A flight research laboratory studies how crews handle new instruments, displays and control laws. It needs a research flight simulator: a closed two-seat cockpit with controls that push back and an outside view for each pilot, moved by a hydraulic base in heave, pitch, roll and yaw. One is to be built. Researchers will refit the cab often, with equipment in 19 inch racks, so the cab has to come off its base as one unit.

The simulator stands indoors in a pit; above 1.5 m the hall is open all round. The pump room sends filtered oil to the port front corner. The crew boards over a bridge that is drawn back before a run.

The maker welds and machines steel and aluminium. No dies or moulds will be made for a single machine, and the edges of large curved sheets can only be dressed by hand.

| Need | Target or limit |
|---|---|
| Crew and research equipment | 1,500 kg |
| Heave, cab level | 500 mm in all, at 0.5 m/s |
| Pitch | 15° nose down, 25° nose up |
| Roll; yaw with the cab level | 20° each way; 20° each way |
| Combined motions | full travel on one may shorten the others |
| Bump at reversal | under 0.02 g |
| Stop, also without mains | cab level and at rest within 15 s |
| Stop circuit | ISO 13849, category 3 |
| Outside view | image at least 50 m away, for sitting eye heights of 700 to 850 mm |
| Rudder pedals | 80 mm each way, 600 N for a moment |
| Oil supply | 140 bar, 500 l/min; pipes 50 (pressure), 60 (return) and 35 mm (leak) |
| Boarding bridge | 2,700 mm above the pit floor, step under 20 mm |
| Porch guard | EN ISO 14122-3 |
| Floor space, pipes included | 3.8 by 5.6 m |
| Highest point in motion | 6.5 m above the pit floor |
| Mass without crew | 5,500 kg |

**Design reasoning**

**What the legs must move**

I put the platform and fitted cab at 1,430 kg. With 1,500 kg of payload and half of a guide arm, about 3,100 kg moves, or 30 kN. The oil supply limits speed, and the reversal bump limits friction.

**1. Four cylinders and a guide**

Six legs would add surge and sway, which nobody asks for. Six of the bore chosen below, leaning 35°, would also need 6 × 3,848 mm² × 0.5 m/s × 0.82 = 568 l/min, more than the supply gives. Four cylinders move four axes, and a guide at the tail holds the cab fore-and-aft and sideways.

**2. A swinging arm as the guide**

An upright slide would rub under side load throughout every heave. An arm on two bearings only turns. It is 1,723 mm from hinge to tail joint, so 300 mm of heave either way moves the tail just 26 mm fore-and-aft.

**3. The front pair as an inverted V**

- Two upright front legs couldn't push the nose sideways, and yaw would need a fifth cylinder. Instead the feet stand 2,800 mm apart and both rods meet in one joint under the nose. Moving together they pitch the cab; moving against each other they yaw it.
- A wider spread of the feet would take more floor space.
- With the cab level and yawed 20°, the legs measure about 2,415 and 3,360 mm. The stroke is 1,100 mm, from 2,415 to 3,515.

**4. Short legs on a bridge at the rear**

- One leg size for all four would be simpler, but the rear legs would then be 1,092 mm longer when parked. Even on feet as low as the front ones, they would hold the porch about 650 mm above the boarding bridge.
- The rear legs are 1,323 mm at their shortest and stand on a raised beam. The parked porch lies at 740 + 1,321 + 110 + 524 = 2,695 mm.
- Their stroke is 600 mm. Their top joints are 1,560 mm apart, which gives a roll of arcsin(600/1,560) = 22.6°.

**5. A 70 mm bore**

- Level heave takes most oil at the top, where the front legs move at 0.86 of the heave speed. The supply then allows 0.58 m/s. An 80 mm bore would allow 0.45 and miss the target.
- At two thirds of 140 bar a leg pushes 36 kN, which is its rating. If the rear pair shared all 30 kN evenly, each leg would hold 15 kN. In the most lopsided pose one may have to hold 37 kN (an estimate), which takes more than the rated push but less than the 54 kN at the full 140 bar.
- The front legs are slender. A 55 mm rod section over the full 3,515 mm buckles at π²EI/L² = 75 kN, so a relief valve holds their push to 42 kN (110 bar).

**6. Pistons that float on oil**

A bump of 0.02 g on 3,100 kg is 0.6 kN, or 150 N a leg. One piston seal with 2 mm of contact at 70 bar and a friction of 0.05 would use all of it: π × 70 × 2 × 7 × 0.05 = 154 N. The phosphor bronze pistons and rod sleeves therefore have tapered lands that float on oil. Only a rod seal and a wiper remain, behind a drained groove.

Oil reaches the rod side between liner and jacket, so no pressure pipe runs up the barrel. At 160 bar the front jacket, 130 by 8, carries 16 × 57/8 = 114 MPa. The end cushions may trap about 460 bar (an estimate), which puts 46 × 35/4.75 = 339 MPa in the liner. S355 would have almost no margin, so the liners are quenched and tempered 42CrMo4. If the upper cushion traps as much, its 1 mm holes see about 3 × 46 × 35/5 = 966 MPa, over even this steel's yield, so their life must be worked out.

**7. Cardans with swivels**

Each foot is a cross in two forks, on sealed needle bearings. The top joints add a swivel on two tapered roller bearings. At the nose one fork straddles the other, so its trunnions are long: 21 kN × 41.6 mm / 7,070 mm³ = 124 MPa from the outer fork, and about 150 with the inner one. They are case-hardened 16MnCr5. Peeled shims set the play, so the forks' widths needn't be exact.

**8. Stopping without power**

- A stop cuts the supply and the servo valves. A 20 l accumulator pulls all legs home at 0.1 m/s: 1,100 mm takes 11 s. At their shortest the legs hold the cab level.
- The rod sides take 2 × (1.62 + 0.88) = 5.0 l, plus leaks. From 140 down to 80 bar the accumulator gives 20 × (1 − 80/140) = 8.6 l if it empties slowly. In 11 s the gas cools and gives only about 5.6 l, and the dump valve, which empties the accumulator within two minutes, takes at least 8.6 × 11/120 = 0.8 l of that. This is too little even before the leaks, so the accumulator must be a 32 l one: 5.6 × 32/20 = 9.0 l. The legs take 5.0 l of that and the dump valve 0.8 × 32/20 = 1.3 l, which leaves 2.7 l for the leaks. These are to be measured, and the accumulator's height under the cab is to be checked.
- Two separate channels run through every stop button, door and gate contact, limit switch and position monitor.

**9. A far image from a short box**

A screen just in front of the nose would stand less than 2 m from the eyes. Each pilot instead gets a tube that looks down on a beamsplitter, with a spherical mirror of 1,150 mm radius in front. The tube's face lies 572 mm from the mirror, just inside its 575 mm focus: 572 × 575/3 = 110 m. That is the middle only. The face is drawn flat, so 150 mm off the axis it lies 553 mm from the mirror, and the image at 553 × 575/22 = 14 m. The face must be curved to a radius of about 578 mm. Three studs a mirror set focus and aim. The seats crank through 190 mm, for eye heights of 685 to 875.

**10. Pedals with a crank**

A rotary loader gives 150 N m at its peak. Over the 100 mm arm and the pedal lever that is 1,500 × 140/305 = 690 N at the foot. A swing of 25° moves the foot about 90 mm.

**Making one machine**

- Base, arm and platform: sawn S355 hollow section and cut plate, welded. The platform's four joint pads are faced and bored in one set-up after welding, so weld distortion doesn't reach the joints.
- Cab: sawn 6063 sections and laser-cut 5052 sheet, to keep the moving mass down. Most large flat panels have their edges broken on the router; the rolled canopy is dressed by hand.
- Forks: milled in one piece from 42CrMo4, with both seats honed in line.
- Barrels: welded first, then faced and bored at both ends. The cap is therefore screwed on.
- Bought: servo and abort valves, transducers, bearings, seals, accumulators, optics, seats, racks and control loaders.

**Hoses and cables**

Two hoses serve each leg from a manifold on the front cross beam, and its drain runs to a collector beside the manifold. An 80 mm loom, the air duct and the loaders' hoses hang in loops that pay out as the cab rises.

**Order of assembly**

1. Weld, paint and anchor the base; fit manifold, pipes and servo box.
2. Mount the arm and the tail swivel.
3. Pin crosses, legs and swivels, peeling shims at each cheek.
4. Lower the platform over the four swivel housings and screw it down. Only their feet fit the pads, with 0.1 mm of play.
5. Fit out the cab through its open top, then add canopy, display box and gate.
6. Lift the cab on, fix it with six M16 bolts and the nose struts' two screws, and connect the column loader, hoses and looms.

For service, the cardans have grease nipples, and the abort valves lower the legs by hand.

**Check against the brief**

| Target | Verdict |
|---|---|
| Payload | held at rest: an estimated 37 kN on one rear leg in the worst pose, against 54 at full pressure; that is over the rated 36, so speed there is to be tested; the strength of cab frame, platform and arm isn't shown and has to be calculated |
| Heave | travel met: 600 mm; 0.58 m/s before leaks. 0.5 m/s leaves 70 l/min for leaks and loaders, whose needs are still to be added up |
| Pitch | met: 17° down, 39° up |
| Roll | met: 22.6° |
| Yaw | met: 20°, but only with the cab raised 120 mm above mid-heave; at mid-heave it is 11° |
| Reversal bump | to be tested |
| Stop in 15 s | not met with 20 l in the accumulator; with the larger one 11 s by the flow regulators if the leaks leave it enough oil, to be tested loaded |
| Category 3 | not met: two channels up to the stop relay, but only one abort valve a leg, and if it sticks, that leg stays up. Each leg needs a second one, with a switch on both spools for the stop circuit to read; to be proved at commissioning |
| Outside view | 110 m in the middle as drawn, to be set from the seat; not met toward the sides, 14 m, until the tube's face is curved; eye heights met |
| Pedals | met: 90 mm, 690 N at peak |
| Oil supply | met: 500 l/min runs at 6.6 m/s in the pressure pipe |
| Boarding | met: 5 mm step |
| Guard | sides met in size: 1,100 mm high, gaps of 470, toe board of 100; not met at the gate, which has no toe board and leaves 96 mm open at its foot, so a tool can slide into the pit. It needs a hinged toe flap that folds where the gate swings in over the higher cab floor, still to be checked against the standard |
| Floor space | met: 3.33 by 5.05 m |
| Highest point | met: 5.73 m, nose up 20° |
| Mass | about 4,800 kg, estimated; to be weighed |
| Cab off as one unit | its fixings allow it; points to lift the whole cab aren't in the model yet |

**Weak spots**

- If a servo valve fails wide open under full payload, a rear leg can overrun its cushion with an estimated 220 kN. Its cardans must then be stripped and inspected. That is seven times the weight it moves and can hurt the crew, so each rear leg needs a flow limiter at its piston port, set to a speed that the cushion can stop. This speed has to be worked out, and must leave heave its 0.5 m/s.
- The cardan forks pass each other with only a few millimetres to spare, so every extreme is to be tried slowly first.

The model that follows has none of these changes yet. I won't release it until the three to the hydraulics, the tube's face and the lifting points are drawn and the open sums are done; the gate's can follow, but before anyone boards.

design.py (build123d, millimetres) builds the pieces and their assembly, and ends with product, the parts list, where each made piece names the folder of its shop programs. Its other words: bodies: what moves as one, the first standing still; joins: how the copies of a body hold; joints: a tree, each at 0 in the pose drawn; stops: copies that meet at the end of a range; loops: pins that close a linkage; cables: drawn only; order: each copy with the way it comes from, and how far; show: about six seconds of the product at work; stands: false if it is held, hung or bolted down; mounted: what a wall, door or bench holds; yearly: how many are made in a year; spec: the ratings, loads, sizes and flows of such a product; drives: what moves each axis; tools: tool points with their payload. Part 1 of 6:

FILE: design.py
"""Research flight simulator: a two-seat cab on a hydraulic base with heave, pitch, roll and yaw.

x points to port, y aft and z up. The base is measured from the pit floor, midway between the front feet."""

import math
from collections import defaultdict
from typing import NamedTuple

from build123d import *


# ---------------------------------------------------------------- kinds of sizes

X, Y, Z = Vector(1, 0, 0), Vector(0, 1, 0), Vector(0, 0, 1)
SIDES = (1, -1)
COARSE = {3: 0.5, 4: 0.7, 5: 0.8, 6: 1, 8: 1.25, 10: 1.5, 12: 1.75, 14: 2, 16: 2, 20: 2.5}
CLEAR = {3: 3.2, 4: 4.5, 5: 5.5, 6: 6.6, 8: 9, 10: 11, 12: 13.5, 14: 16, 16: 17.5, 20: 22, 24: 26}
CAP_HEAD = {3: (5.5, 2.5), 4: (7, 3), 5: (8.5, 4), 6: (10, 5), 8: (13, 6), 10: (16, 8), 12: (18, 10), 14: (21, 12), 16: (24, 14), 20: (30, 17)}  # ISO 4762: head, key
RIVET_HOLE, BUTTON_HOLE, LEAD_IN, EDGE_BREAK = 4.2, 10, 0.8, 0.3
DOWEL_D, DOWEL_L, UNIT_SCREWS = 10, 40, 40
DIAMOND_PLAY, DIAMOND_LAND, DIAMOND_SLOPE = 0.05, 2, 30  # of two pins in reamed holes one is a diamond pin, which lets their distance stray by 0.1
ON_BASE = (Align.CENTER, Align.CENTER, Align.MIN)


def frame(origin=(0, 0, 0), z=Z, x=None):
    return Location(Plane(origin, x_dir=x, z_dir=z))


def point(place, *xyz):
    return (place * Pos(*xyz)).position


def way(place, *xyz):
    return point(place, *xyz) - place.position


def sided(vector, side):
    vector = Vector(vector)
    return Vector(side * vector.X, vector.Y, vector.Z)


def on_side(place, side):
    """The place of the port or starboard copy of a piece that is symmetric about its own XZ plane."""
    return frame(sided(place.position, side), sided(way(place, Z), side), sided(way(place, X), side))


def corners(width, height):
    return [(u * width / 2, v * height / 2) for u in SIDES for v in SIDES]


def pair(x, y, pitch=UNIT_SCREWS):
    return [(x, y + end * pitch / 2) for end in SIDES]


def ring(diameter, count, first=0):
    turns = [math.radians(first + k * 360 / count) for k in range(count)]
    return [(diameter / 2 * math.cos(a), diameter / 2 * math.sin(a)) for a in turns]


class Stock(NamedTuple):
    """A stock section: "box", "rect", "tube" or "round"."""

    kind: str
    w: float
    h: float = 0
    wall: float = 0
    r: float = 0


def hollow(w, h, wall):
    """A cold-formed steel hollow section to EN 10219."""
    return Stock("box", w, h, wall, 2 * wall)


def extruded(w, h, wall):
    """An aluminium box section."""
    return Stock("box", w, h, wall, 1)


class Drilling(NamedTuple):
    """A hole of full diameter to depth. With a thread length, d is the thread's size."""

    at: Vector
    along: Vector
    d: float
    depth: float
    thread: float = 0
    pitch: float = 0
    reamed: bool = False

    @property
    def core(self):
        return round(self.d - self.pitch + 0.001, 1)


def tapped(at, along, d, length, pitch=None):
    pitch = pitch or COARSE[d]
    return Drilling(Vector(at), Vector(along), d, length + 3 * pitch, length, pitch)


def tapped_through(at, along, d, wall, pitch=None):
    return tapped(at, along, d, wall + 2.5 * (pitch or COARSE[d]), pitch)


def drilled(at, along, d, wall, reamed=False):
    return Drilling(Vector(at), Vector(along), d, wall + 2, reamed=reamed)


def button_holes(x, y):
    """A switch's cable and its two screws, each as (place, diameter)."""
    return [((x, y), BUTTON_HOLE), *((at, CLEAR[6]) for at in pair(x, y))]


def sunk(at, along, d, stock):
    """A screw's way into a square box section: its head passes the near wall and bears on the far one."""
    return [drilled(at, along, CAP_HEAD[d][0] + 1.5, stock.wall), drilled(at, along, CLEAR[d], stock.w)]


class Member:
    """A sawn length from start to end. Its section's w lies toward across, and its ends are mitred to the planes with the normals "on"."""

    def __init__(self, stock, start, end, across, on=(None, None), holes=()):
        run = Vector(end) - Vector(start)
        axis = run.normalized()
        across = (Vector(across) - axis * axis.dot(Vector(across))).normalized()
        self.stock, self.length, self.place = stock, run.length, frame(start, axis, across)
        self.mitres = [0 if n is None else math.degrees(math.atan(-across.dot(n) / axis.dot(n))) for n in on]
        own = self.place.inverse()
        self.holes = [hole._replace(at=point(own, hole.at), along=way(own, hole.along)) for hole in holes]


class Turned(NamedTuple):
    """Outside and bore as (diameter, z) with z rising; grooves as (root diameter, lower z, width); reliefs are grooves with a round root."""

    outside: list
    bore: list = []
    grooves: list = []
    inner_grooves: list = []
    holes: list = []
    reliefs: list = []


class Bent(NamedTuple):
    """Sheet that is bent to the left at each corner of its outer line, with the inside radius, and runs from z = 0 to width."""

    line: list
    thickness: float
    radius: float
    width: float


# ---------------------------------------------------------------- joints

CROSS = 100  # the cardan's cube
REACH, FORK_H = 95, 120  # from a joint's centre to the web of a bolted fork, and to its back
ROD_REACH, FORK_TOP = 110, 160  # the same for the fork on a rod
CHEEK_R, CHEEK_T, ROOT_R = 38, 25, 12
NEEDLE_D, NEEDLE_OD, NEEDLE_W = 42, 55, 20  # sealed needle bearing RNA 4907-2RS
NEEDLE_SEAT, GREASE_Z = NEEDLE_OD - 0.03, 5
THRUST_BORE, THRUST_OD, THRUST_WASHER_T = NEEDLE_D + 0.2, 66, 1.5  # a washer on each face of a cheek, so that both cheeks share a side load
THRUST_SHIM_T, END_PLAY = 0.5, 0.05  # behind each washer lies a shim, which is peeled from 1 until the measured gap leaves this play
THRUST_T = THRUST_WASHER_T + THRUST_SHIM_T
NARROW = CROSS / 2 + THRUST_T + END_PLAY  # to the inner face of a cheek
WIDE = NARROW + CHEEK_T + THRUST_T + END_PLAY  # the fork that straddles another at the nose
TRUNNION_SEAT, TRUNNION_FLANGE, TRUNNION_PLAY = 18, (THRUST_OD, 6), 0.02
TRUNNION_SINK = (26, 10)  # the screw's head is sunk so far that it passes the other fork's web at any angle
CROSS_THREAD = 24
FORK_SCREWS, FORK_DOWELS, FORK_SINK = corners(44, 56), pair(0, 0, 60), (20, 12.5)
FORK_SOCKET, FORK_RECESS, LUG_SCREWS = 15, (33, 21), pair(0, 0, 104)
DIAMOND_SHANK, DIAMOND_GRIP = 12, 0.03  # the diamond pin's shank is pressed in, and its shoulder lies under the fork
FORK_PIN_SEATS = list(zip((DOWEL_D, DIAMOND_SHANK), FORK_DOWELS))
FORK_PAD = (120, 180, 20)
FORK_PAD_HOLES = [*(tapped_through((x, y, 0), Z, 12, FORK_PAD[2]) for x, y in FORK_SCREWS), *(drilled((x, y, 0), Z, d, FORK_PAD[2], reamed=True) for d, (x, y) in FORK_PIN_SEATS)]
FORK_SEAT_HOLES = [*(tapped((x, y, 0), Z, 12, 21) for x, y in FORK_SCREWS), *(drilled((x, y, 0), Z, d, DOWEL_L / 2, reamed=True) for d, (x, y) in FORK_PIN_SEATS)]
ROD_D, SOCKET_PLAY = 55, 0.02
TAPER_D, TAPER_OD, TAPER_W, TAPER_FIT = 60, 95, 23, 0.02  # tapered roller bearing 32012 X
COLLAR_D, SWIVEL_SEAL_W, SHIM_T = 70, 10, 1  # shaft seal 70 x 95 x 10; the shims are peeled from 2 to the measured gap, which sets the bearings' preload
HOUSING_Z, HOUSING_L, HOUSING_D, HOUSING_FLANGE = FORK_TOP + 10, 160, 120, (180, 20)
HOUSING_SEAT = SWIVEL_SEAL_W + 2 + TAPER_W
TAPER_Z = (HOUSING_Z + HOUSING_SEAT - TAPER_W, HOUSING_Z + HOUSING_L - HOUSING_SEAT)  # back to back, and far apart for the moment of a slanting leg
HOUSING_SCREWS = ring(150, 4, 45)
JOINT_PAD, JOINT_PAD_R = (220, 20), 20
JOINT_PAD_HOLES = [drilled((x, y, 0), Z, CLEAR[12], JOINT_PAD[1]) for x, y in HOUSING_SCREWS]
PAD_Z = HOUSING_Z + HOUSING_FLANGE[1]
POST_Z = PAD_Z + JOINT_PAD[1]


def grease_way(at, along, depth):
    return Drilling(Vector(at), along, 6, depth, 8, COARSE[6])


class Fork(NamedTuple):
    """A fork milled in one piece, measured from the joint's centre: y runs along its pin, and z to its web. Its screws' heads are sunk between the cheeks."""

    gap: float
    reach: float
    back: float
    holes: list
    screws: list
    sink: tuple
    socket: float = 0

    @property
    def outside(self):
        return self.gap + CHEEK_T

    @property
    def grease_ways(self):
        """Each feeds the groove in a bearing's outer ring."""
        return [grease_way((CHEEK_R, side * (self.gap + CHEEK_T / 2), GREASE_Z), -X, 18) for side in SIDES]


BOLTED_FORK = Fork(NARROW, REACH, FORK_H, [*(drilled((x, y, FORK_H), -Z, CLEAR[12], FORK_H - REACH) for x, y in FORK_SCREWS),
                                           *(drilled((x, y, FORK_H), -Z, DOWEL_D, FORK_H - REACH, reamed=True) for x, y in FORK_DOWELS)], FORK_SCREWS, FORK_SINK)
ROD_FORK = Fork(NARROW, ROD_REACH, FORK_TOP, [drilled(Z * FORK_TOP, -Z, CLEAR[20], FORK_TOP - ROD_REACH), *(tapped((x, y, FORK_TOP), -Z, 8, 16) for x, y in LUG_SCREWS)],
                [(0, 0)], FORK_RECESS, ROD_D + SOCKET_PLAY)
WIDE_ROD_FORK = ROD_FORK._replace(gap=WIDE)


def trunnion_sizes(gap):
    shank = TRUNNION_SEAT + gap - CROSS / 2 + CHEEK_T + THRUST_T + END_PLAY
    d, (flange, top) = NEEDLE_D - TRUNNION_PLAY, (TRUNNION_FLANGE[0], shank + TRUNNION_FLANGE[1])
    sink, floor = TRUNNION_SINK[0], top - TRUNNION_SINK[1]
    return Turned([(d - 2, 0), (d, 1), (d, shank), (flange, shank), (flange, top - 1), (flange - 2, top)], [(17, 0), (17, floor), (sink - 1, floor), (sink, floor + 0.5), (sink, top)], reliefs=[(d - 1, shank - 3, 3)])


TRUNNION, LONG_TRUNNION = trunnion_sizes(NARROW), trunnion_sizes(WIDE)
SPINDLE_L, SPINDLE_FLANGE = TAPER_Z[1] + TAPER_W - SHIM_T - FORK_H, 110
COLLAR_Z = (FORK_TOP - FORK_H, TAPER_Z[0] - FORK_H)
SPINDLE = Turned(  # its flange is screwed and dowelled to the fork; the lower cone is pressed on, the upper one slides
    [(SPINDLE_FLANGE - 2, 0), (SPINDLE_FLANGE, 1), (SPINDLE_FLANGE, COLLAR_Z[0] - 1), (SPINDLE_FLANGE - 2, COLLAR_Z[0]), (COLLAR_D + 12, COLLAR_Z[0]), (COLLAR_D, COLLAR_Z[0] + 6),
     (COLLAR_D, COLLAR_Z[1] - 1), (COLLAR_D - 2, COLLAR_Z[1]), (TAPER_D + TAPER_FIT, COLLAR_Z[1]),
     (TAPER_D + TAPER_FIT, COLLAR_Z[1] + TAPER_W), (TAPER_D - TAPER_FIT, COLLAR_Z[1] + TAPER_W + 2), (TAPER_D - TAPER_FIT, SPINDLE_L - 1), (TAPER_D - 2, SPINDLE_L)],
    holes=[tapped((0, 0, SPINDLE_L), -Z, 20, 35), *FORK_SEAT_HOLES], reliefs=[(TAPER_D - 2, COLLAR_Z[1], 4)])
HOUSING_GREASE = grease_way((HOUSING_FLANGE[0] / 2, 0, SWIVEL_SEAL_W + 2.5), -X, (HOUSING_FLANGE[0] - TAPER_OD) / 2 + 1)
CUP_SEAT, CUP_SHOULDER = TAPER_OD - TAPER_FIT, 86
HOUSING_PILOT, HOUSING_WAIST, PILOT_TOP = HOUSING_D - 0.1, HOUSING_D - 4, HOUSING_FLANGE[1] + JOINT_PAD[1]
HOUSING = Turned(  # only its foot fits the pad, so the platform passes freely over all four until a cone centres it
    [(HOUSING_FLANGE[0] - 2, 0), (HOUSING_FLANGE[0], 1), HOUSING_FLANGE, (HOUSING_PILOT, HOUSING_FLANGE[1]), (HOUSING_PILOT, PILOT_TOP),
     (HOUSING_WAIST, PILOT_TOP + 8), (HOUSING_WAIST, HOUSING_L - 3), (HOUSING_WAIST - 4, HOUSING_L)],
    [(CUP_SEAT + 2, 0), (CUP_SEAT, 1), (CUP_SEAT, HOUSING_SEAT), (CUP_SHOULDER, HOUSING_SEAT),
     (CUP_SHOULDER, HOUSING_L - HOUSING_SEAT), (CUP_SEAT, HOUSING_L - HOUSING_SEAT), (CUP_SEAT, HOUSING_L - 1), (CUP_SEAT + 2, HOUSING_L)],
    holes=[*(tapped_through((x, y, 0), Z, 12, HOUSING_FLANGE[1]) for x, y in HOUSING_SCREWS), HOUSING_GREASE])
SPINDLE_CAP_T = 12
SPINDLE_CAP = Turned([(COLLAR_D, 0), (COLLAR_D, SPINDLE_CAP_T - 1), (COLLAR_D - 2, SPINDLE_CAP_T)], [(CLEAR[20], 0), (CLEAR[20], SPINDLE_CAP_T)])

# ---------------------------------------------------------------- legs, measured from the foot joint's centre

BORE, LINER_D = 70, 80
BAR, ABORT_BAR, LEG_SPEED = 140, 80, 800  # the supply, and what is left of it to pull the legs home
CAP_W, CAP_H, CAP_SEAT, CAP_LEAD_IN = 170, 120, 15, 0.5
CAP_BOSS, BOSS_PLAY, BOSS_ROOM = (122, 10), 0.06, 20  # the cap's pilot, and the recess for it in the barrel's foot flange
FOOT_FLANGE_T, FOOT_FLANGE_SCREWS = 30, corners(138, 138)  # the cap is screwed on by four M16 of class 10.9, so that the barrel can be bored at both ends after welding
FLANGE_ORING = (136, 4, 2.3)  # the groove in the cap's top: outside, width and depth
LINER_FOOT, LINER_FOOT_L, LINER_TIP, LINER_MOUTH = LINER_D - 0.5, 30, (LINER_D - 0.9, 1), (BORE + 0.6, 2)  # ground true to the bore
LINER_ORING = (LINER_FOOT + 4.2, 12, 3.3)  # in the wall of the liner's seat, out of the piston's way: root, height over the floor, width
FOOT_SEAT, RING_BORE = LINER_FOOT + 0.05, LINER_D + 0.5  # the rod sleeve centres the liner's top in the head ring
CAP_TOP = FORK_H + CAP_H
PISTON_HOME = CAP_TOP - CAP_SEAT
COPPER_T = 2
PISTON_L, PISTON_SOCKET, LAND_L, VENT_GROOVE_D = 120, 30, 47, 57
CHECK_D, CHECK_L, CHECK_X = 4, 8, 31.2
ROD_TIP = (ROD_D - 0.9, 3)  # leads the rod into its seals
SLEEVE_L, SLEEVE_FLANGE, SLEEVE_NOSE = 100, 10, (64, 10)
SLEEVE_GAP, PISTON_GAP, OIL_TAPER = 0.08, 0.1, 0.08  # on the diameter; each land opens toward the pressure
SLEEVE_TAPER, SLEEVE_LAND = 0.35, 2  # one cone runs through the sleeve to a short land, so that a slanting rod floats although it sags
GLAND_D, GLAND_SPIGOT, GLAND_L = 130, 25, 70
GLAND_DRAW = 4  # stays open under the gland's flange, so that its screws always press the liner on the floor of its seat
GLAND_SCREWS = ring(105, 6, 30)
GLAND_ORING, DRAIN, ROD_SEAL, WIPER = (RING_BORE - 5, 10, 4), (ROD_D + 10, 30, 10), (ROD_D + 10, 47, 6), (ROD_D + 8, 60, 5)
HEAD_RING_L = 80
NECK_L, NECK_SPIGOT, NECK_LIP, ROOT_FACE = 20, 8, 3, 1.5  # the jacket is butt-welded to a bevelled neck at each end, over a spigot that backs the root
VALVE_PORTS, VALVE_SCREWS, VALVE_SEAT, ABORT_T = 50.8, (92, 60.3), 50, 65  # ISO 10372 size 06
PORT_D, PORT_PITCH, PORT_THREAD, PORT_X = 27, 2, 19, -58  # ISO 6149 M27 x 2
PORT_SEAT_D, PORT_SEAT_L, PORT_SEAT_ANGLE = 29.4, 3.1, 15  # ISO 6149-1: the cone in which a stud's O-ring seals
PORT_THROAT = PORT_SEAT_D - 2 * PORT_SEAT_L * math.tan(math.radians(PORT_SEAT_ANGLE))
CUSHION_D, SPEAR_L, SPEAR_GAP, SPEAR_BORE = 40, 50, (0.3, 0.2), 32  # the piston's spear throttles the last of the way in
CUSHION_HOLES = ((70, 12), (55, 1), (43, 1), (30, 1))  # in pairs: how far before the end of the way out, and their size
RISER_D, RISER_X = 12, -51
HEAD_RING_LEAD_IN = (RING_BORE + 3, 30)  # for the gland's O-ring: mouth and angle
BAND_T, LUG_T, LUG_W = 10, 12, 50
FEELER_D, FEELER_STUD, FEELER_GRIP = 18, 14, 100  # the transducer's rod, and how much of it always stays in the case
TRANSDUCER_Z, SWITCH_BOX = CAP_TOP + 45, (36, 40, 70)  # the box at the transducer's head holds the limit and home switches
GUIDE_D, GUIDE_Y, GUIDE_BUSH, GUIDE_EYE = 30, 120, (34, 30), 30  # a second rod keeps each rear ram from turning


def port(at, along, depth=PORT_THREAD + 3 * PORT_PITCH):
    return tapped(at, along, PORT_D, PORT_THREAD, PORT_PITCH)._replace(depth=depth)


class Leg:
    """One size of hydrostatic cylinder, with the transducer on its outboard side."""

    def __init__(self, name, shortest, stroke, stop_tube, jacket, wall, transducer, offset, coupling, bands, relief):
        self.name, self.shortest, self.stroke, self.jacket_d, self.offset, self.coupling, self.bands = name, shortest, stroke, jacket, offset, coupling, bands
        self.relief = relief  # bar, under the piston
        self.transducer, self.transducer_l = transducer
        self.stop_z = PISTON_HOME + PISTON_L + stroke
        self.sleeve_z = self.stop_z + stop_tube
        self.gland_z = self.sleeve_z + SLEEVE_L + SLEEVE_FLANGE
        self.ring_z = self.gland_z + GLAND_SPIGOT - GLAND_DRAW - HEAD_RING_L
        self.jacket = Member(Stock("tube", jacket, wall=wall), (0, 0, CAP_TOP + FOOT_FLANGE_T + NECK_L), (0, 0, self.ring_z), X)
        # Oil reaches the rod side between liner and jacket. The piston shuts these holes one by one, and the last oil leaves through the bearings' gaps
        cushion = [drilled((side * LINER_D / 2, 0, self.stop_z - below), X * -side, d, 6) for below, d in CUSHION_HOLES for side in SIDES]
        self.liner = Member(Stock("tube", LINER_D, wall=(LINER_D - BORE) / 2), (0, 0, PISTON_HOME), (0, 0, self.sleeve_z + SLEEVE_L), X, holes=cushion)
        rod = shortest - (PISTON_HOME + PISTON_L - PISTON_SOCKET) - (FORK_TOP - FORK_SOCKET)
        self.rod = Member(Stock("round", ROD_D), (0, 0, 0), (0, 0, rod), X, holes=[tapped((0, 0, 0), Z, 20, 40), tapped((0, 0, rod), -Z, 20, 40)])
        spigot, land, tip = jacket - 2 * wall - 0.2, jacket - 2 * wall + 2 * ROOT_FACE, NECK_L + NECK_SPIGOT
        hollow, top = jacket - 2 * (wall + NECK_LIP), NECK_SPIGOT + HEAD_RING_L
        self.neck = Turned([(jacket, 0), (jacket, NECK_L - wall + ROOT_FACE), (land, NECK_L), (spigot, NECK_L), (spigot, tip - 1), (spigot - 2, tip)], [(hollow, 0), (hollow, tip)])
        mouth, angle = HEAD_RING_LEAD_IN
        self.head_ring = Turned(
            [*((d, tip - z) for d, z in self.neck.outside[::-1]), (jacket + 10, tip), (jacket + 10, top - 1), (jacket + 8, top)],
            [(hollow, 0), (hollow, tip), (RING_BORE + 2, tip), (RING_BORE, tip + 1), (RING_BORE, top - (mouth - RING_BORE) / 2 / math.tan(math.radians(angle))), (mouth, top)],
            holes=[tapped((x, y, top), -Z, 10, 20) for x, y in GLAND_SCREWS])
        self.band_tip = offset + self.transducer / 2 + 8
        self.band_holes = [tapped_through((self.band_tip, 0, BAND_T / 2), -X, 6, 8)]
        self.lug_holes = [drilled((x, y, LUG_T), -Z, CLEAR[d], LUG_T) for (x, y), d in (((offset, 0), 10), *((at, 8) for at in LUG_SCREWS))]
        self.lug_reach = shortest + stroke - FORK_TOP - LUG_T
        self.feeler_l = self.lug_reach - coupling[1] - (TRANSDUCER_Z + self.transducer_l) + FEELER_GRIP


# With all four legs at their shortest the cab stands level. The front legs' stop tubes keep piston and sleeve apart, against buckling.
FRONT = Leg("Front", shortest=2415, stroke=1100, stop_tube=240, jacket=130, wall=8, transducer=(55, 1580), offset=100, coupling=(60, 200), bands=(560, 840, 1120, 1400, 1690), relief=110)
REAR = Leg("Rear", shortest=1323, stroke=600, stop_tube=0, jacket=160, wall=10, transducer=(40, 750), offset=120, coupling=(30, 70), bands=(370, 940), relief=160)
GUIDE_Z = REAR.ring_z + HEAD_RING_L / 2
GUIDE_HOLE = drilled((0, GUIDE_Y, LUG_T), -Z, CLEAR[12], LUG_T)
GUIDE_L = REAR.lug_reach - GUIDE_Z + 10
GUIDE_ROD = Member(Stock("round", GUIDE_D), (0, 0, 0), (0, 0, GUIDE_L), X, holes=[tapped((0, 0, GUIDE_L), -Z, 12, 22)])
PISTON_D, PISTON_TOP = BORE - PISTON_GAP, SPEAR_L + PISTON_L
# The piston has no seal. Two check valves vent its groove to whichever side has the lower pressure, so that oil always flows along a tapered land and centres it.
PISTON = Turned(  # measured from the spear's tip
    [(CUSHION_D - 3, 0), (CUSHION_D - SPEAR_GAP[0], 3), (CUSHION_D - SPEAR_GAP[1], SPEAR_L), (PISTON_D - 2, SPEAR_L), (PISTON_D - OIL_TAPER, SPEAR_L + 1),
     (PISTON_D, SPEAR_L + LAND_L), (PISTON_D, PISTON_TOP - LAND_L), (PISTON_D - OIL_TAPER, PISTON_TOP - 1), (PISTON_D - 2, PISTON_TOP)],
    [(SPEAR_BORE, 0), (SPEAR_BORE, SPEAR_L), (21, SPEAR_L), (21, PISTON_TOP - PISTON_SOCKET),
     (ROD_D + SOCKET_PLAY, PISTON_TOP - PISTON_SOCKET), (ROD_D + SOCKET_PLAY, PISTON_TOP - 0.5), (ROD_D + 1, PISTON_TOP)],
    [(VENT_GROOVE_D, SPEAR_L + LAND_L, PISTON_L - 2 * LAND_L)],
    holes=[drilled((end * CHECK_X, 0, z), Z * end, CHECK_D, LAND_L - 1, reamed=True) for end, z in zip(SIDES, (SPEAR_L, PISTON_TOP))])
SLEEVE_BORE, SLEEVE_TOP, PILOT_D = ROD_D + SLEEVE_GAP, SLEEVE_L + SLEEVE_FLANGE, RING_BORE - 0.08
SLEEVE = Turned(
    [(SLEEVE_NOSE[0] - 1, 0), (SLEEVE_NOSE[0], 0.5), SLEEVE_NOSE, (BORE - 0.05, SLEEVE_NOSE[1] + 3), (BORE - 0.05, SLEEVE_L), (PILOT_D, SLEEVE_L), (PILOT_D, SLEEVE_TOP)],
    [(ROD_D + 2, 0), (SLEEVE_BORE + SLEEVE_TAPER, 1), (SLEEVE_BORE, SLEEVE_TOP - SLEEVE_LAND), (SLEEVE_BORE, SLEEVE_TOP)])
STOP_L, STOP_SOCKET = FRONT.sleeve_z - FRONT.stop_z, (SLEEVE_NOSE[0] - 0.06, SLEEVE_NOSE[1] - 1)
STOP_TOP = STOP_L + STOP_SOCKET[1]
STOP_TUBE = Turned(  # pressed on the sleeve's nose
    [(BORE - 3, 0), (BORE - 1, 1), (BORE - 1, STOP_TOP)], [(60, 0), (60, STOP_L), (STOP_SOCKET[0], STOP_L), (STOP_SOCKET[0], STOP_TOP - 0.5), (STOP_SOCKET[0] + 1, STOP_TOP)])
DRAIN_Z, DRAIN_FACE, DRAIN_SPOT = DRAIN[1] + DRAIN[2] / 2, GLAND_D / 2 - 1, 18
GLAND = Turned(
    [(PILOT_D - 2, 0), (PILOT_D, 2), (PILOT_D, GLAND_SPIGOT), (GLAND_D, GLAND_SPIGOT), (GLAND_D, GLAND_L - 2), (GLAND_D - 4, GLAND_L)],
    [(ROD_D + 2.4, 0), (ROD_D + 0.4, 2), (ROD_D + 0.4, GLAND_L)],
    [GLAND_ORING], [DRAIN, ROD_SEAL, WIPER],
    [*(drilled((x, y, GLAND_L), -Z, CLEAR[10], GLAND_L - GLAND_SPIGOT) for x, y in GLAND_SCREWS),
     Drilling(Vector(-DRAIN_FACE, 0, DRAIN_Z), X, 10, DRAIN_FACE - DRAIN[0] / 2 + 2, 14, 1)])
CAP_MID = CAP_H / 2
CAP_PORTS = [port((PORT_X, side * CAP_W / 2, CAP_MID), Y * -side) for side in SIDES]
SENSOR_PORTS = [Drilling(Vector(x, CAP_W / 2, z), -Y, 10, CAP_W / 2 - d / 2 + 3, 12, 1) for x, z, d in ((0, 45, CUSHION_D), (RISER_X, 100, RISER_D))]  # to piston side and rod side
CAP_HOLES = [  # on the valve face, A feeds the piston, B the jacket, P and T come from the sides
    Drilling(Vector(-CAP_W / 2, 0, CAP_MID - VALVE_PORTS / 2), X, 16, CAP_W / 2),
    Drilling(Vector(-CAP_W / 2, 0, CAP_MID + VALVE_PORTS / 2), X, 16, CAP_W / 2 + RISER_X + 6),
    *(Drilling(Vector(-CAP_W / 2, side * VALVE_PORTS / 2, CAP_MID), X, 16, CAP_W / 2 + PORT_X + 8) for side in SIDES),
    *(tapped((-CAP_W / 2, y, CAP_MID + z), X, 10, 18) for z, y in corners(*VALVE_SCREWS)),
    *CAP_PORTS,
    *(Drilling(Vector(PORT_X, side * CAP_W / 2, CAP_MID), Y * -side, 18, (CAP_W - VALVE_PORTS) / 2 + 2) for side in SIDES),
    Drilling(Vector(RISER_X, 0, CAP_H + CAP_BOSS[1]), -Z, RISER_D, CAP_BOSS[1] + CAP_MID - VALVE_PORTS / 2),
    *(tapped((x, y, CAP_H), -Z, 16, 28) for x, y in FOOT_FLANGE_SCREWS),
    *SENSOR_PORTS,
    *FORK_SEAT_HOLES]
CUSHION_FLOOR = CAP_MID - VALVE_PORTS / 2 - 10
FOOT_FLANGE_HOLES = [drilled((x, y, 0), Z, CLEAR[16], FOOT_FLANGE_T) for x, y in FOOT_FLANGE_SCREWS]

# ---------------------------------------------------------------- base

BEAM = hollow(200, 150, 10)
SOLE, ANCHOR_PITCH = (360, 200, 12), 280
BEAM_Z, BASE_TOP = SOLE[2] + BEAM.h / 2, SOLE[2] + BEAM.h
RAIL_X, RAIL_FRONT, RAIL_REAR = 1400, -200, 4550
BRIDGE_X, BRIDGE_Y, BRIDGE_Z, BRIDGE_SPREAD, STRUT_X = 1200, 1850, 525, 720, 1080
TRESTLE_Y, TRESTLE_TOP, TRESTLE_X, RAKER_Y = 4400, 2370, 1100, (2900, 4120)
CROSS_BEAM_Y = (BRIDGE_Y - BRIDGE_SPREAD, BRIDGE_Y + BRIDGE_SPREAD, TRESTLE_Y)
SOLE_Y = (0, 1450, RAKER_Y[0], 4150)
LID_T, LID_INSET, VENT_D = 6, 3, 6  # the plates that close the ends of sections
FRONT_FOOT = Vector(RAIL_X, 0, BASE_TOP + FORK_PAD[2] + FORK_H)
REAR_FOOT = Vector(790, BRIDGE_Y, BRIDGE_Z + BEAM.h / 2 + FORK_PAD[2] + FORK_H)
SIDE_RAIL = Member(BEAM, (RAIL_X, RAIL_FRONT, BEAM_Z), (RAIL_X, RAIL_REAR, BEAM_Z), X)
CROSS_BEAM = Member(BEAM, (BEAM.w / 2 - RAIL_X, 0, BEAM_Z), (RAIL_X - BEAM.w / 2, 0, BEAM_Z), Y)
BRIDGE = Member(BEAM, (-BRIDGE_X, BRIDGE_Y, BRIDGE_Z), (BRIDGE_X, BRIDGE_Y, BRIDGE_Z), Y)
BRIDGE_STRUT = Member(hollow(80, 150, 8), (0, -BRIDGE_SPREAD, BASE_TOP), (0, -BEAM.w / 2, BRIDGE_Z), Z, (Z, Y))
RAKER = Member(Stock("tube", 170, wall=10), (RAIL_X, RAKER_Y[0], BASE_TOP), (TRESTLE_X, RAKER_Y[1], TRESTLE_TOP), Z, (Z, Z))
TRESTLE_LEG = Member(hollow(150, 150, 10), (RAIL_X, TRESTLE_Y, BASE_TOP), (TRESTLE_X, TRESTLE_Y, TRESTLE_TOP), X, (Z, Z))


def trestle_tie(stock, z):
    face = way(TRESTLE_LEG.place, X)
    x = RAIL_X - (TRESTLE_LEG.stock.w / 2 + (z - BASE_TOP) * face.Z) / face.X
    return Member(stock, (-x, TRESTLE_Y, z), (x, TRESTLE_Y, z), Z, (sided(face, -1), face))


TIE_Z = 1050
TRESTLE_BEAM, TRESTLE_TIE = trestle_tie(hollow(300, 100, 10), TRESTLE_TOP - 240), trestle_tie(hollow(120, 120, 8), TIE_Z)
TRESTLE_BRACE = Member(hollow(80, 80, 6), (1180, TRESTLE_Y, BASE_TOP), (120, TRESTLE_Y, TIE_Z - TRESTLE_TIE.stock.w / 2), Z, (Z, Z))
HEAD_PLATE, HEAD_PLATE_R, HEAD_PLATE_EDGE, HEAD_PLATE_Y = (300, 570, 30), 20, 1, 4215
JOURNAL_D, PLUMMER_H, PLUMMER_PITCH, PLUMMER_W, PLUMMER_FOOT, PLUMMER_HOLE = 70, 79.4, 210, 74.6, 27, 25  # plummer block UCP 214
HINGE = Vector(0, 4350, TRESTLE_TOP + HEAD_PLATE[2] + PLUMMER_H)  # so far aft that the porch clears the arm at any strokes of the legs
HEAD_PLATE_HOLES = [tapped_through((0, HINGE.Y - HEAD_PLATE_Y + side * PLUMMER_PITCH / 2, HEAD_PLATE[2]), -Z, 20, HEAD_PLATE[2]) for side in SIDES]

# Oil, air and electrics on the base; of the pipework in the pit only the three mains are drawn
MANIFOLD, MANIFOLD_PAD = (400, 200, 120), (420, 200, 30)
MANIFOLD_AT = Vector(60, CROSS_BEAM_Y[0], BASE_TOP + MANIFOLD_PAD[2])
OUTLET_X, MANIFOLD_SCREW_X, GALLERY_L = (-150, -50, 50, 150), 175, 365
PIPE_FOOT, PIPE_BEND, PIPE_X, PIPE_Y, PIPE_END = 30, 150, 800, -300, 1750
SAE_T, SAE_SOCKET, STOP_VALVE_L = 25, 12, 115
COLLECTOR, COLLECTOR_X, UNION_L, UNION_SOCKET, DRAIN_NIPPLES = (100, 60, 85), 290, 30, 20, (-36, -12, 12, 36)  # gathers the glands' leak oil


class Main(NamedTuple):
    """A pipe from the pump room. Its start and its gallery are measured on the manifold."""

    d: float
    wall: float
    x: float
    y: float
    gallery: float = 0
    flange: tuple = ()
    screws: list = []

    @property
    def z(self):
        return PIPE_FOOT + self.d / 2

    @property
    def run(self):
        return [(MANIFOLD_AT.X + self.x, MANIFOLD_AT.Y + self.y), (PIPE_X + self.y, MANIFOLD_AT.Y + self.y), (PIPE_X + self.y, PIPE_Y + self.y), (PIPE_END, PIPE_Y + self.y)]


PRESSURE = Main(50, 5, MANIFOLD[0] / 2 + STOP_VALVE_L + SAE_T - SAE_SOCKET, -50, 40, (94, 76), corners(69.9, 35.7))  # ISO 6162-1 flange DN38
RETURN = Main(60, 3, MANIFOLD[0] / 2 + SAE_T - SAE_SOCKET, 50, 50, (102, 90), corners(77.8, 42.9))  # ISO 6162-1 flange DN51
LEAK = Main(35, 3, COLLECTOR_X + COLLECTOR[0] / 2 + UNION_L - UNION_SOCKET, -145)
GALLERIES = {-1: PRESSURE, 1: RETURN}  # the pressure gallery lies in front, the return gallery behind
ACCUMULATOR, ACCUMULATOR_X, DAMPER, DAMPER_X = (229, 896), -90, (173, 410), 120  # on the pressure and the return gallery
SAFETY_BLOCK, SAFETY_SCREWS, SAFETY_PORTS = (110, 150, 80), corners(80, 120), ((PRESSURE.y, 20), (RETURN.y, 12))
GALLERY_HOLES = [Drilling(Vector(MANIFOLD[0] / 2, main.y, main.z), -X, main.gallery, GALLERY_L) for main in GALLERIES.values()]
MANIFOLD_PORTS = [
    *(port((x, side * MANIFOLD[1] / 2, main.z), Y * -side, 45) for x in OUTLET_X for side, main in GALLERIES.items()),
    *(port((-MANIFOLD[0] / 2, main.y, main.z), X, 45) for main in GALLERIES.values()),
    port((DAMPER_X, RETURN.y, MANIFOLD[2]), -Z, 45)]
MANIFOLD_HOLES = [
    *MANIFOLD_PORTS,
    *(tapped((MANIFOLD[0] / 2, main.y + y, main.z + z), -X, 12, 24) for main in GALLERIES.values() for z, y in main.screws),
    *(drilled((ACCUMULATOR_X, y, MANIFOLD[2]), -Z, d, 50) for y, d in SAFETY_PORTS),
    *(tapped((ACCUMULATOR_X + x, y, MANIFOLD[2]), -Z, 10, 23) for x, y in SAFETY_SCREWS),
    *(drilled((end * MANIFOLD_SCREW_X, 0, MANIFOLD[2]), -Z, CLEAR[12], MANIFOLD[2]) for end in SIDES)]
MANIFOLD_PAD_HOLES = [*(tapped_through((end * MANIFOLD_SCREW_X, 0, MANIFOLD_PAD[2]), -Z, 12, MANIFOLD_PAD[2]) for end in SIDES),
                      *(drilled((x, y, MANIFOLD_PAD[2]), -Z, CLEAR[6], MANIFOLD_PAD[2]) for x, y in pair(COLLECTOR_X, LEAK.y))]
STEADY, STRAP_REACH, STRAP_Z = hollow(50, 50, 4), 135, 900  # the post to which the accumulator is strapped
STRAP_AT = Vector(MANIFOLD_AT.X + ACCUMULATOR_X - STRAP_REACH, MANIFOLD_AT.Y, STRAP_Z)
ACCUMULATOR_POST = Member(STEADY, (STRAP_AT.X - STEADY.w / 2, STRAP_AT.Y, BASE_TOP), STRAP_AT + (-STEADY.w / 2, 0, 50), X,
                          holes=[drilled(STRAP_AT + Z * z, -X, CLEAR[6], STEADY.w) for _, z in pair(0, 0)])
PIPE_REST_Z, PIPE_CLAMP_H, PIPE_CLAMP_Y = MANIFOLD_AT.Z + PIPE_FOOT, 72, (0, -100)
PIPE_REST = Member(hollow(60, 60, 6), (RAIL_X, PIPE_Y + LEAK.y - 50, PIPE_REST_Z - 30), (RAIL_X, RAIL_FRONT + 100, PIPE_REST_Z - 30), Z,
                   holes=[tapped_through((RAIL_X, PIPE_Y + y, PIPE_REST_Z), -Z, 8, 6) for y in PIPE_CLAMP_Y])
COOLER, COOLER_AT, COOLER_SHELF, COOLER_SCREWS = (550, 450, 510), Vector(-25, CROSS_BEAM_Y[1], 600), (560, 420, 12), (500, 360)
COOLER_OUTLET = Vector(20, -COOLER[1] / 2 - 44, 120)
COOLER_POST = Member(hollow(100, 100, 5), (0, COOLER_AT.Y, BASE_TOP), (0, COOLER_AT.Y, COOLER_AT.Z - COOLER_SHELF[2]), X)
BOX_W, BOX_D, BOX_H, BOX_LIP, BOX_T = 340, 120, 400, 30, 3  # the servo box
BOX_AT = Vector(-520, CROSS_BEAM_Y[0], BASE_TOP + LID_T)
BOX_TRAY = Bent([(BOX_W / 2 - BOX_LIP, -BOX_D / 2), (BOX_W / 2, -BOX_D / 2), (BOX_W / 2, BOX_D / 2), (-BOX_W / 2, BOX_D / 2), (-BOX_W / 2, -BOX_D / 2), (BOX_LIP - BOX_W / 2, -BOX_D / 2)], BOX_T, 4, BOX_H)
BOX_SCREWS = [(x, BOX_H / 2 + z) for x, z in corners(BOX_W - BOX_LIP - 6, BOX_H - 60)]
BOARD, BOARD_HOLES, STANDOFF = (130, 100, 1.6), corners(120, 90) + pair(0, 0, 90), 10
LEG_SOCKET, LIMIT_SOCKET, CHAIN_SOCKET, COMMAND_SOCKET, POWER_SOCKET = (-30, 43), (18, 43), (42, 43), (22, -42), (-44, -42)
TRIMMERS = ((0, -12), (0, -3))  # loop gain and damping
BOARD_AT = [(x, 270 + z) for x, z in corners(136, 110)]
SUPPLY, SUPPLY_AT, RELAY, RELAY_AT = (120, 110, 60), (-55, 80), (60, 100, 80), (43, 80)
BUTTON, BOX_BUTTON_Z = (64, 64, 40), 300
BREAKER, BREAKER_AT, EARTH_AT = (36, 100, 70), (100, 80), (105, 152)
BOX_TRAY_HOLES = [
    *(tapped_through((x, -BOX_D / 2, z), Y, 3, BOX_T) for x, z in BOX_SCREWS),
    *(drilled((x + u, BOX_D / 2, z + v), -Y, 4.2, BOX_T, reamed=True) for x, z in BOARD_AT for u, v in BOARD_HOLES)]
LOOM_D, LOOM_X, DUCT_D = 80, -90, 150
CABLE_GLANDS = [*((x, y) for y in (-26, 26) for x in (-10, 35, 80, 125)), (57, 0)]
LOOM_GLAND, LOOM_GLAND_SCREWS = (110, 6, 70), corners(90, 90)  # its flange's width and thickness, and its height
BOX_TOP_HOLES = [*(tapped_through((x, y, LID_T), -Z, 16, LID_T, 1.5) for x, y in CABLE_GLANDS), *(tapped_through((LOOM_X + x, y, LID_T), -Z, 6, LID_T) for x, y in LOOM_GLAND_SCREWS)]

# ---------------------------------------------------------------- swing arm

TAIL_JOINT = Vector(0, 2650, 2200)
ARM_BOX = hollow(200, 200, 10)
KNEE_X, KNEE_Y, ARM_X, TORQUE_X, END_PLATE_T = 790, 3260, 700, 900, 20
ARM_NOSE_TOP = TAIL_JOINT.Z - FORK_H - FORK_PAD[2]
KNEE_Z, KNEE_FRONT = ARM_NOSE_TOP - BEAM.h / 2, KNEE_Y - ARM_BOX.w / 2
ARM_ROOT = Vector(0, KNEE_Y + ARM_BOX.w / 2, KNEE_Z)
ARM_RUN = (HINGE - ARM_ROOT).normalized()
KNEE = Member(ARM_BOX, (-KNEE_X, KNEE_Y, KNEE_Z), (KNEE_X, KNEE_Y, KNEE_Z), Y)
ARM_NOSE = Member(BEAM, (0, KNEE_FRONT, KNEE_Z), (0, TAIL_JOINT.Y - 80, KNEE_Z), X)
ARM_BRACE = Member(hollow(80, 120, 8), (ARM_X, KNEE_FRONT, KNEE_Z), (BEAM.w / 2, TAIL_JOINT.Y + 50, KNEE_Z), Y, (Y, X))
ARM_BEAM = Member(hollow(140, 140, 10), ARM_ROOT + X * ARM_X, HINGE - ARM_RUN * ARM_BOX.w / 2 + X * ARM_X, Z, (Y, None))
TORQUE_TUBE = Member(ARM_BOX, HINGE - X * TORQUE_X, HINGE + X * TORQUE_X, ARM_RUN)
STUB_SPIGOT = 80
STUB_SHOULDER = TRESTLE_X - PLUMMER_W / 2 - TORQUE_X
STUB_L = STUB_SHOULDER + PLUMMER_W + 4
STUB_AXLE = Turned([(STUB_SPIGOT - 2.1, 0), (STUB_SPIGOT - 0.1, 1), (STUB_SPIGOT - 0.1, END_PLATE_T), (88, END_PLATE_T), (88, STUB_SHOULDER), (JOURNAL_D, STUB_SHOULDER), (JOURNAL_D, STUB_L - 2), (JOURNAL_D - 4, STUB_L)])

# ---------------------------------------------------------------- platform

YAW, PITCH, ROLL = -20.5, -8, 9.8
NOSE_JOINT, REAR_JOINT, TAIL = Vector(0, 0, 90), Vector(780, 1975, -110), Vector(0, 2855, 0)
CAB = Pos(TAIL_JOINT) * Rot(Z=YAW) * Rot(X=PITCH) * Rot(Y=ROLL) * Pos(-TAIL)
DECK = 470
POST, GIRDER, LIGHT_GIRDER = hollow(200, 200, 10), hollow(100, 260, 8), hollow(80, 150, 6)
GIRDER_Z, LIGHT_Z, GIRDER_FOOT = DECK - GIRDER.h / 2, DECK - LIGHT_GIRDER.h / 2, DECK - GIRDER.h
FRONT_GIRDER_Y, FRONT_GIRDER_X, SHOULDER_X, REAR_GIRDER_Y, BUFFER_X, BUFFER_Z = 350, 345, 285, 2500, 730, -35
STRUT_BAR_Z, STRUT_SCREW_X = 330, 40


def joint_post(joint, holes=()):
    return Member(POST, joint + Z * POST_Z, (joint.X, joint.Y, DECK), X, holes=holes)


def cross_girder(x, y):
    return Member(GIRDER, (-x, y, GIRDER_Z), (x, y, GIRDER_Z), Y)


NOSE_POST = joint_post(NOSE_JOINT, [tapped_through((side * STRUT_SCREW_X, -POST.w / 2, STRUT_BAR_Z), Y, 8, POST.wall) for side in SIDES])
SIDE_POST, TAIL_POST = joint_post(REAR_JOINT), joint_post(TAIL)
FRONT_GIRDER, MID_GIRDER, REAR_GIRDER = cross_girder(FRONT_GIRDER_X, FRONT_GIRDER_Y), cross_girder(REAR_JOINT.X - POST.w / 2, REAR_JOINT.Y), cross_girder(BUFFER_X, REAR_GIRDER_Y)
NOSE_GIRDER = Member(LIGHT_GIRDER, (POST.w / 2, 0, LIGHT_Z), (SHOULDER_X, FRONT_GIRDER_Y - GIRDER.w / 2, LIGHT_Z), X, (X, Y))
SIDE_GIRDER = Member(GIRDER, (SHOULDER_X, FRONT_GIRDER_Y + GIRDER.w / 2, GIRDER_Z), (REAR_JOINT.X, REAR_JOINT.Y - POST.w / 2, GIRDER_Z), X, (Y, Y))
QUARTER_GIRDER = Member(GIRDER, (BUFFER_X + 20, REAR_JOINT.Y + POST.w / 2, GIRDER_Z), (BUFFER_X + 20, REAR_GIRDER_Y - GIRDER.w / 2, GIRDER_Z), X)
CORNER_POST = Member(GIRDER, (BUFFER_X + GIRDER.h / 2, REAR_GIRDER_Y, BUFFER_Z), (BUFFER_X + GIRDER.h / 2, REAR_GIRDER_Y, DECK - LID_T - 2), Y)
TAIL_GIRDER = Member(GIRDER, (0, REAR_GIRDER_Y + GIRDER.w / 2, GIRDER_Z), (0, TAIL.Y - POST.w / 2, GIRDER_Z), X)
TAIL_BRACE = Member(LIGHT_GIRDER, (450, REAR_GIRDER_Y + GIRDER.w / 2, LIGHT_Z), (POST.w / 2, TAIL.Y, LIGHT_Z), X, (Y, X))
BASKET_X, BASKET_Y, BASKET_T, BASKET_WINDOWS = 200, (170, 620), 8, ((255, 110), (500, 90))
MOUNT, MOUNT_LUG_T, MOUNT_BLOCK_H, MOUNT_HOLE_X = (90, 80), 30, 40, (-12, 26)
MOUNTS = ((150, FRONT_GIRDER_Y, 1), (550, REAR_JOINT.Y, -1), (550, REAR_GIRDER_Y, -1))  # x, the girder, and the face of it that has the lug
MOUNT_LUG_HOLES = [drilled((MOUNT_HOLE_X[0], 0, MOUNT_LUG_T), -Z, CLEAR[16], MOUNT_LUG_T), drilled((MOUNT_HOLE_X[1], 0, MOUNT_LUG_T), -Z, DOWEL_D, MOUNT_LUG_T, reamed=True)]
MOUNT_BLOCK = Member(Stock("rect", MOUNT[1], MOUNT_BLOCK_H), (-MOUNT[0] / 2, 0, MOUNT_BLOCK_H / 2), (MOUNT[0] / 2, 0, MOUNT_BLOCK_H / 2), Y,
                     holes=[tapped_through((MOUNT_HOLE_X[0], 0, 0), Z, 16, MOUNT_BLOCK_H), drilled((MOUNT_HOLE_X[1], 0, 0), Z, DOWEL_D, MOUNT_BLOCK_H, reamed=True)])

# ---------------------------------------------------------------- cab

SILL, BAR_50, BAR_40, RIB = extruded(50, 120, 4), extruded(50, 50, 3), extruded(40, 40, 3), extruded(30, 30, 2)

FLAT_BAR, SQUARE_BAR, RAILING = Stock("rect", 30, 15), Stock("rect", RIB.w, RIB.h), RIB._replace(wall=4)
WALL_X, SKIN, PLATE_T, FLOOR_T = 750, 2, 3, 4
INSIDE_X, SILL_X, SILL_Z, SILL_TOP = WALL_X - SKIN, WALL_X - SILL.w / 2, DECK + SILL.h / 2, DECK + SILL.h
FLOOR, EAVES, RIB_X = SILL_TOP + FLOOR_T, 1680, INSIDE_X - RIB.w / 2
NOSE = [(-263, SILL_TOP), (-288, 990), (-268, EAVES)]  # inner line of the nose: foot, crease, top
BULKHEAD_Y, WALL_END, FLOOR_END, PORCH_END = 2300, 2450, 2680, 3150
STRUT_Y, SILL_IN = -(POST.w + BAR_50.w) / 2, WALL_X - SILL.w
CAB_SILL = Member(SILL._replace(w=SILL.h, h=SILL.w), (SILL_X, -100, SILL_Z), (SILL_X, FLOOR_END, SILL_Z), Z, (Vector(0, 1, 1), None))
FLOOR_BEAM = Member(SILL, (-SILL_IN, 0, SILL_Z), (SILL_IN, 0, SILL_Z), Y)
FLOOR_BEAM_Y = (*(y + face * (GIRDER.w - SILL.w) / 2 for _, y, face in MOUNTS), 1050, 1570, 2240, FLOOR_END - SILL.w / 2)
NOSE_BEAM = Member(BAR_50, (-SILL_IN, STRUT_Y, SILL_TOP - BAR_50.h / 2), (SILL_IN, STRUT_Y, SILL_TOP - BAR_50.h / 2), Y)
STRUT_FOOT, STRUT_HEAD = STRUT_BAR_Z + BAR_50.h / 2, SILL_TOP - BAR_50.h
STRUT_BAR = Member(BAR_50, (-170, STRUT_Y, STRUT_BAR_Z), (170, STRUT_Y, STRUT_BAR_Z), Y, holes=[hole for side in SIDES for hole in sunk((side * STRUT_SCREW_X, STRUT_Y - BAR_50.w / 2, STRUT_BAR_Z), Y, 8, BAR_50)])
OUTER_STRUT = Member(BAR_40, (125, STRUT_Y, STRUT_FOOT), (410, STRUT_Y, STRUT_HEAD), X, (Z, Z))
INNER_STRUT = Member(BAR_40, (40, STRUT_Y, STRUT_FOOT), (110, STRUT_Y, STRUT_HEAD), X, (Z, Z))
GATE = extruded(120, 100, 4)
GATE_X, GATE_Y, GATE_TOP = WALL_X + GATE.w / 2, FLOOR_END - GATE.h / 2, 1900
GATE_POST = Member(GATE, (GATE_X, GATE_Y, DECK), (GATE_X, GATE_Y, GATE_TOP), X)
GRAB_POLE = Member(RAILING, (WALL_X - RIB.w / 2, GATE_Y - 30, FLOOR), (WALL_X - RIB.w / 2, GATE_Y - 30, 2640), X)
POST_LUG = Member(SQUARE_BAR, *((WALL_X + GATE.w - SQUARE_BAR.w / 2 - 2, FLOOR_END + SQUARE_BAR.h / 2, z) for z in (1690, 1760)), X)
PORCH_X, PORCH_Z, HANDRAIL_Z = GATE_X + 25, DECK + BAR_50.h / 2, 1240
PORCH_TOP = DECK + BAR_50.h + FLOOR_T
PORCH_BEARER = Member(BAR_50, (PORCH_X, FLOOR_END, PORCH_Z), (PORCH_X, PORCH_END, PORCH_Z), X)
PORCH_BEAM = Member(BAR_50, (BAR_50.w / 2 - PORCH_X, PORCH_END - BAR_50.w / 2, PORCH_Z), (PORCH_X - BAR_50.w / 2, PORCH_END - BAR_50.w / 2, PORCH_Z), Y)
STANCHION = Member(RAILING, (PORCH_X, PORCH_END - 25, PORCH_TOP), (PORCH_X, PORCH_END - 25, HANDRAIL_Z - RIB.h / 2), X)
HANDRAIL = Member(RAILING, (PORCH_X, FLOOR_END, HANDRAIL_Z), (PORCH_X, PORCH_END, HANDRAIL_Z), X)
NOSE_TOP_END, PANEL_Y, PEG_AT, PEG_L = 110, 560, (1630, 817), 200
RIB_Y = (NOSE_TOP_END + RIB.h / 2, PANEL_Y - RIB.h / 2, 1000, BULKHEAD_Y - RIB.h / 2)
WALL_RIB = Member(RIB, (RIB_X, 0, FLOOR), (RIB_X, 0, EAVES - FLAT_BAR.h), X)
PEG_RIB = Member(SQUARE_BAR, (RIB_X, PEG_AT[0], FLOOR), (RIB_X, PEG_AT[0], EAVES - FLAT_BAR.h), X, holes=[drilled((INSIDE_X - RIB.w, *PEG_AT), X, CLEAR[10], RIB.w)])
STEP_PEG = Turned([(35, 0), (35, PEG_L - 3), (29, PEG_L)], holes=[tapped((0, 0, 0), Z, 10, 24)])
PEG_PLATE = (60, 100, 4)  # doubles the wall round the peg
WALL_CLEAT, WALL_CLEAT_Y = Member(FLAT_BAR, *((WALL_X + FLAT_BAR.h / 2, 0, z) for z in (1560, 1630)), Y), (1280, 1940)
CANOPY_SCREW_Y = (950, 1400, 1800, 2200)
TOP_RAIL = Member(FLAT_BAR, (RIB_X, NOSE_TOP_END, EAVES - FLAT_BAR.h / 2), (RIB_X, BULKHEAD_Y, EAVES - FLAT_BAR.h / 2), X, holes=[tapped_through((RIB_X, y, EAVES), -Z, 8, FLAT_BAR.h) for y in CANOPY_SCREW_Y])
NOSE_RAIL = Member(RIB, (-INSIDE_X, NOSE_TOP_END - RIB.w / 2, EAVES - SKIN - RIB.h / 2), (INSIDE_X, NOSE_TOP_END - RIB.w / 2, EAVES - SKIN - RIB.h / 2), Y)
HANDLE_PITCH, NOSE_HANDLE_X, NOSE_HANDLE_UP = 100, (110, 670), 465
BLISTER_Y, BLISTER_Z, BLISTER_OUT = (1140, 1480), 680, 150
BLISTER = Bent([(WALL_X, BLISTER_Y[0]), (WALL_X + BLISTER_OUT, BLISTER_Y[0]), (WALL_X + BLISTER_OUT, BLISTER_Y[1]), (WALL_X, BLISTER_Y[1])], SKIN, 48, 350)
BLOWERS, BLOWER_D, BLOWER_L, BLOWER_OUT, BLOWER_UP = ((-105, 1003), (-85, 1392)), 165, 290, 90, 92  # the middle of each shelf, and its height
BLOWER_STUB_D, BLOWER_STUB_Y, BLOWER_SCREWS, BLOWER_LEAD, GROMMET_D = 70, 95, corners(100, 200), (20, 60), 10
SHELF = Bent([(0, -45), (0, 0), (-170, 0)], PLATE_T, 4, 340)
SHELF_RIVETS = [(-28, z) for z in (30, SHELF.width / 2, SHELF.width - 30)]
STAY_ENDS, STAY_BOSS = ((2335, 640), (2425, 1260)), 28

# The door in the bulkhead, and the gate at the porch's rear edge, through which the crew boards
DOORWAY, DOOR_Z, DOOR_LAP, DOOR_SWING = (660, 1700), 1500, 30, 90
DOOR_Y, LEAF_X, STILE_X = BULKHEAD_Y + PLATE_T, DOORWAY[0] / 2 + DOOR_LAP, 290
PIN_OUT, HINGE_SCREWS = 9, (55, 50)
HINGE_X = LEAF_X + 15
DOOR_POST_X = HINGE_X + HINGE_SCREWS[0]
DOOR_STOP_X = HINGE_X - (PIN_OUT - PLATE_T) + RIB.w / 2
LATCH_CASE, LATCH_SCREWS, LATCH_SPINDLE, LATCH_SQUARE, LATCH_SWING = (44, 100, 12), pair(0, 0, 72), 16, 11, 60
TONGUE, KEEPER, LEVER_GRIP = (105, 30, 12), (62, 70, 45), (120, 18)
LATCH_WALL, HANDLE_HUB = PLATE_T + BAR_40.h, 30


def unit_holes(holes, y, stock):
    """Through a box section whose rear face lies at y: the way for a unit's spindle or cable, and its two sunk screws."""
    ((x, z), d), *screws = holes
    return [drilled((x, y, z), -Y, d, stock.w), *(hole for (x, z), _ in screws for hole in sunk((x, y - stock.w, z), Y, 6, stock))]


class Leaf:
    """A skin whose inner face lies at y, on a frame that is set in from its top and bottom edge. One that opens forward is hung upside down."""

    def __init__(self, name, skin, y, foot, head, inset, hinge_pitch, keeper_z, forward=False):
        centre = Pos(0, y, (foot + head) / 2)
        self.place = centre * Rot(X=180 * forward) * centre.inverse()
        self.name, self.skin, self.y, self.foot, self.head, self.keeper_z = name, skin, y, foot, head, keeper_z
        self.hinges = [z for _, z in pair(0, (foot + head) / 2, hinge_pitch)][::-1]
        self.latch_z = latch_z = foot + head - keeper_z if forward else keeper_z
        low, high, middle = foot + inset, head - inset, y - BAR_40.h / 2
        self.rails = (low + BAR_40.w / 2, (foot + head) / 2, high - BAR_40.w / 2)
        self.latch_holes = [((-STILE_X, latch_z), LATCH_SPINDLE + 1), *(((-STILE_X, latch_z + z), CLEAR[6]) for _, z in LATCH_SCREWS)]
        self.hinge_stile = Member(BAR_40, (STILE_X, middle, low), (STILE_X, middle, high), X)
        self.latch_stile = Member(BAR_40, (-STILE_X, middle, low), (-STILE_X, middle, high), X, holes=unit_holes(self.latch_holes, y, BAR_40))
        self.keeper_holes = button_holes(-DOOR_POST_X, keeper_z)

    def hinge_screws(self, side):
        """On the post's side of the pin (1) or the leaf's (-1)."""
        return [p for z in self.hinges for p in pair(HINGE_X + side * HINGE_SCREWS[0], z, HINGE_SCREWS[1])]


GUARD_TOP, TOE_STOCK = PORCH_TOP + 1100, Stock("rect", 6, 100)  # EN ISO 14122-3
DOOR = Leaf("Door", "Door", DOOR_Y, DOOR_Z - DOORWAY[1] / 2 - DOOR_LAP, DOOR_Z + DOORWAY[1] / 2 + DOOR_LAP, 50, 1200, 1700)
PORCH_GATE = Leaf("Gate", "Porch gate", PORCH_END - SILL.w, DOOR.foot, GUARD_TOP, 20, 720, 1480, forward=True)  # it opens over the porch, and its skin shuts against the posts
DOOR_RAIL = Member(BAR_40, (BAR_40.w / 2 - STILE_X, -BAR_40.h / 2, 0), (STILE_X - BAR_40.w / 2, -BAR_40.h / 2, 0), Y)
DOOR_POST = Member(FLAT_BAR, (DOOR_POST_X, BULKHEAD_Y - FLAT_BAR.h / 2, FLOOR + 5), (DOOR_POST_X, BULKHEAD_Y - FLAT_BAR.h / 2, 2400), X,
                   holes=[tapped_through((x, BULKHEAD_Y, z), -Y, 5, FLAT_BAR.h) for x, z in DOOR.hinge_screws(1)])
LATCH_POST = Member(BAR_50, (-DOOR_POST_X, BULKHEAD_Y - BAR_50.h / 2, FLOOR + 45), (-DOOR_POST_X, BULKHEAD_Y - BAR_50.h / 2, 2400), X, holes=unit_holes(DOOR.keeper_holes, BULKHEAD_Y, BAR_50))
DOOR_STOP = Member(SQUARE_BAR, (DOOR_STOP_X, 2600, FLOOR), (DOOR_STOP_X, 2600, FLOOR + 60), X)
GUARD_X, GUARD_Y = (DOORWAY[0] + SILL.h) / 2, PORCH_END - SILL.w / 2
PORCH_BUTTON_AT = (-560, 1900)


def guard_post(side, holes):
    return Member(SILL, (side * GUARD_X, GUARD_Y, PORCH_TOP), (side * GUARD_X, GUARD_Y, GUARD_TOP), Y, holes=holes)
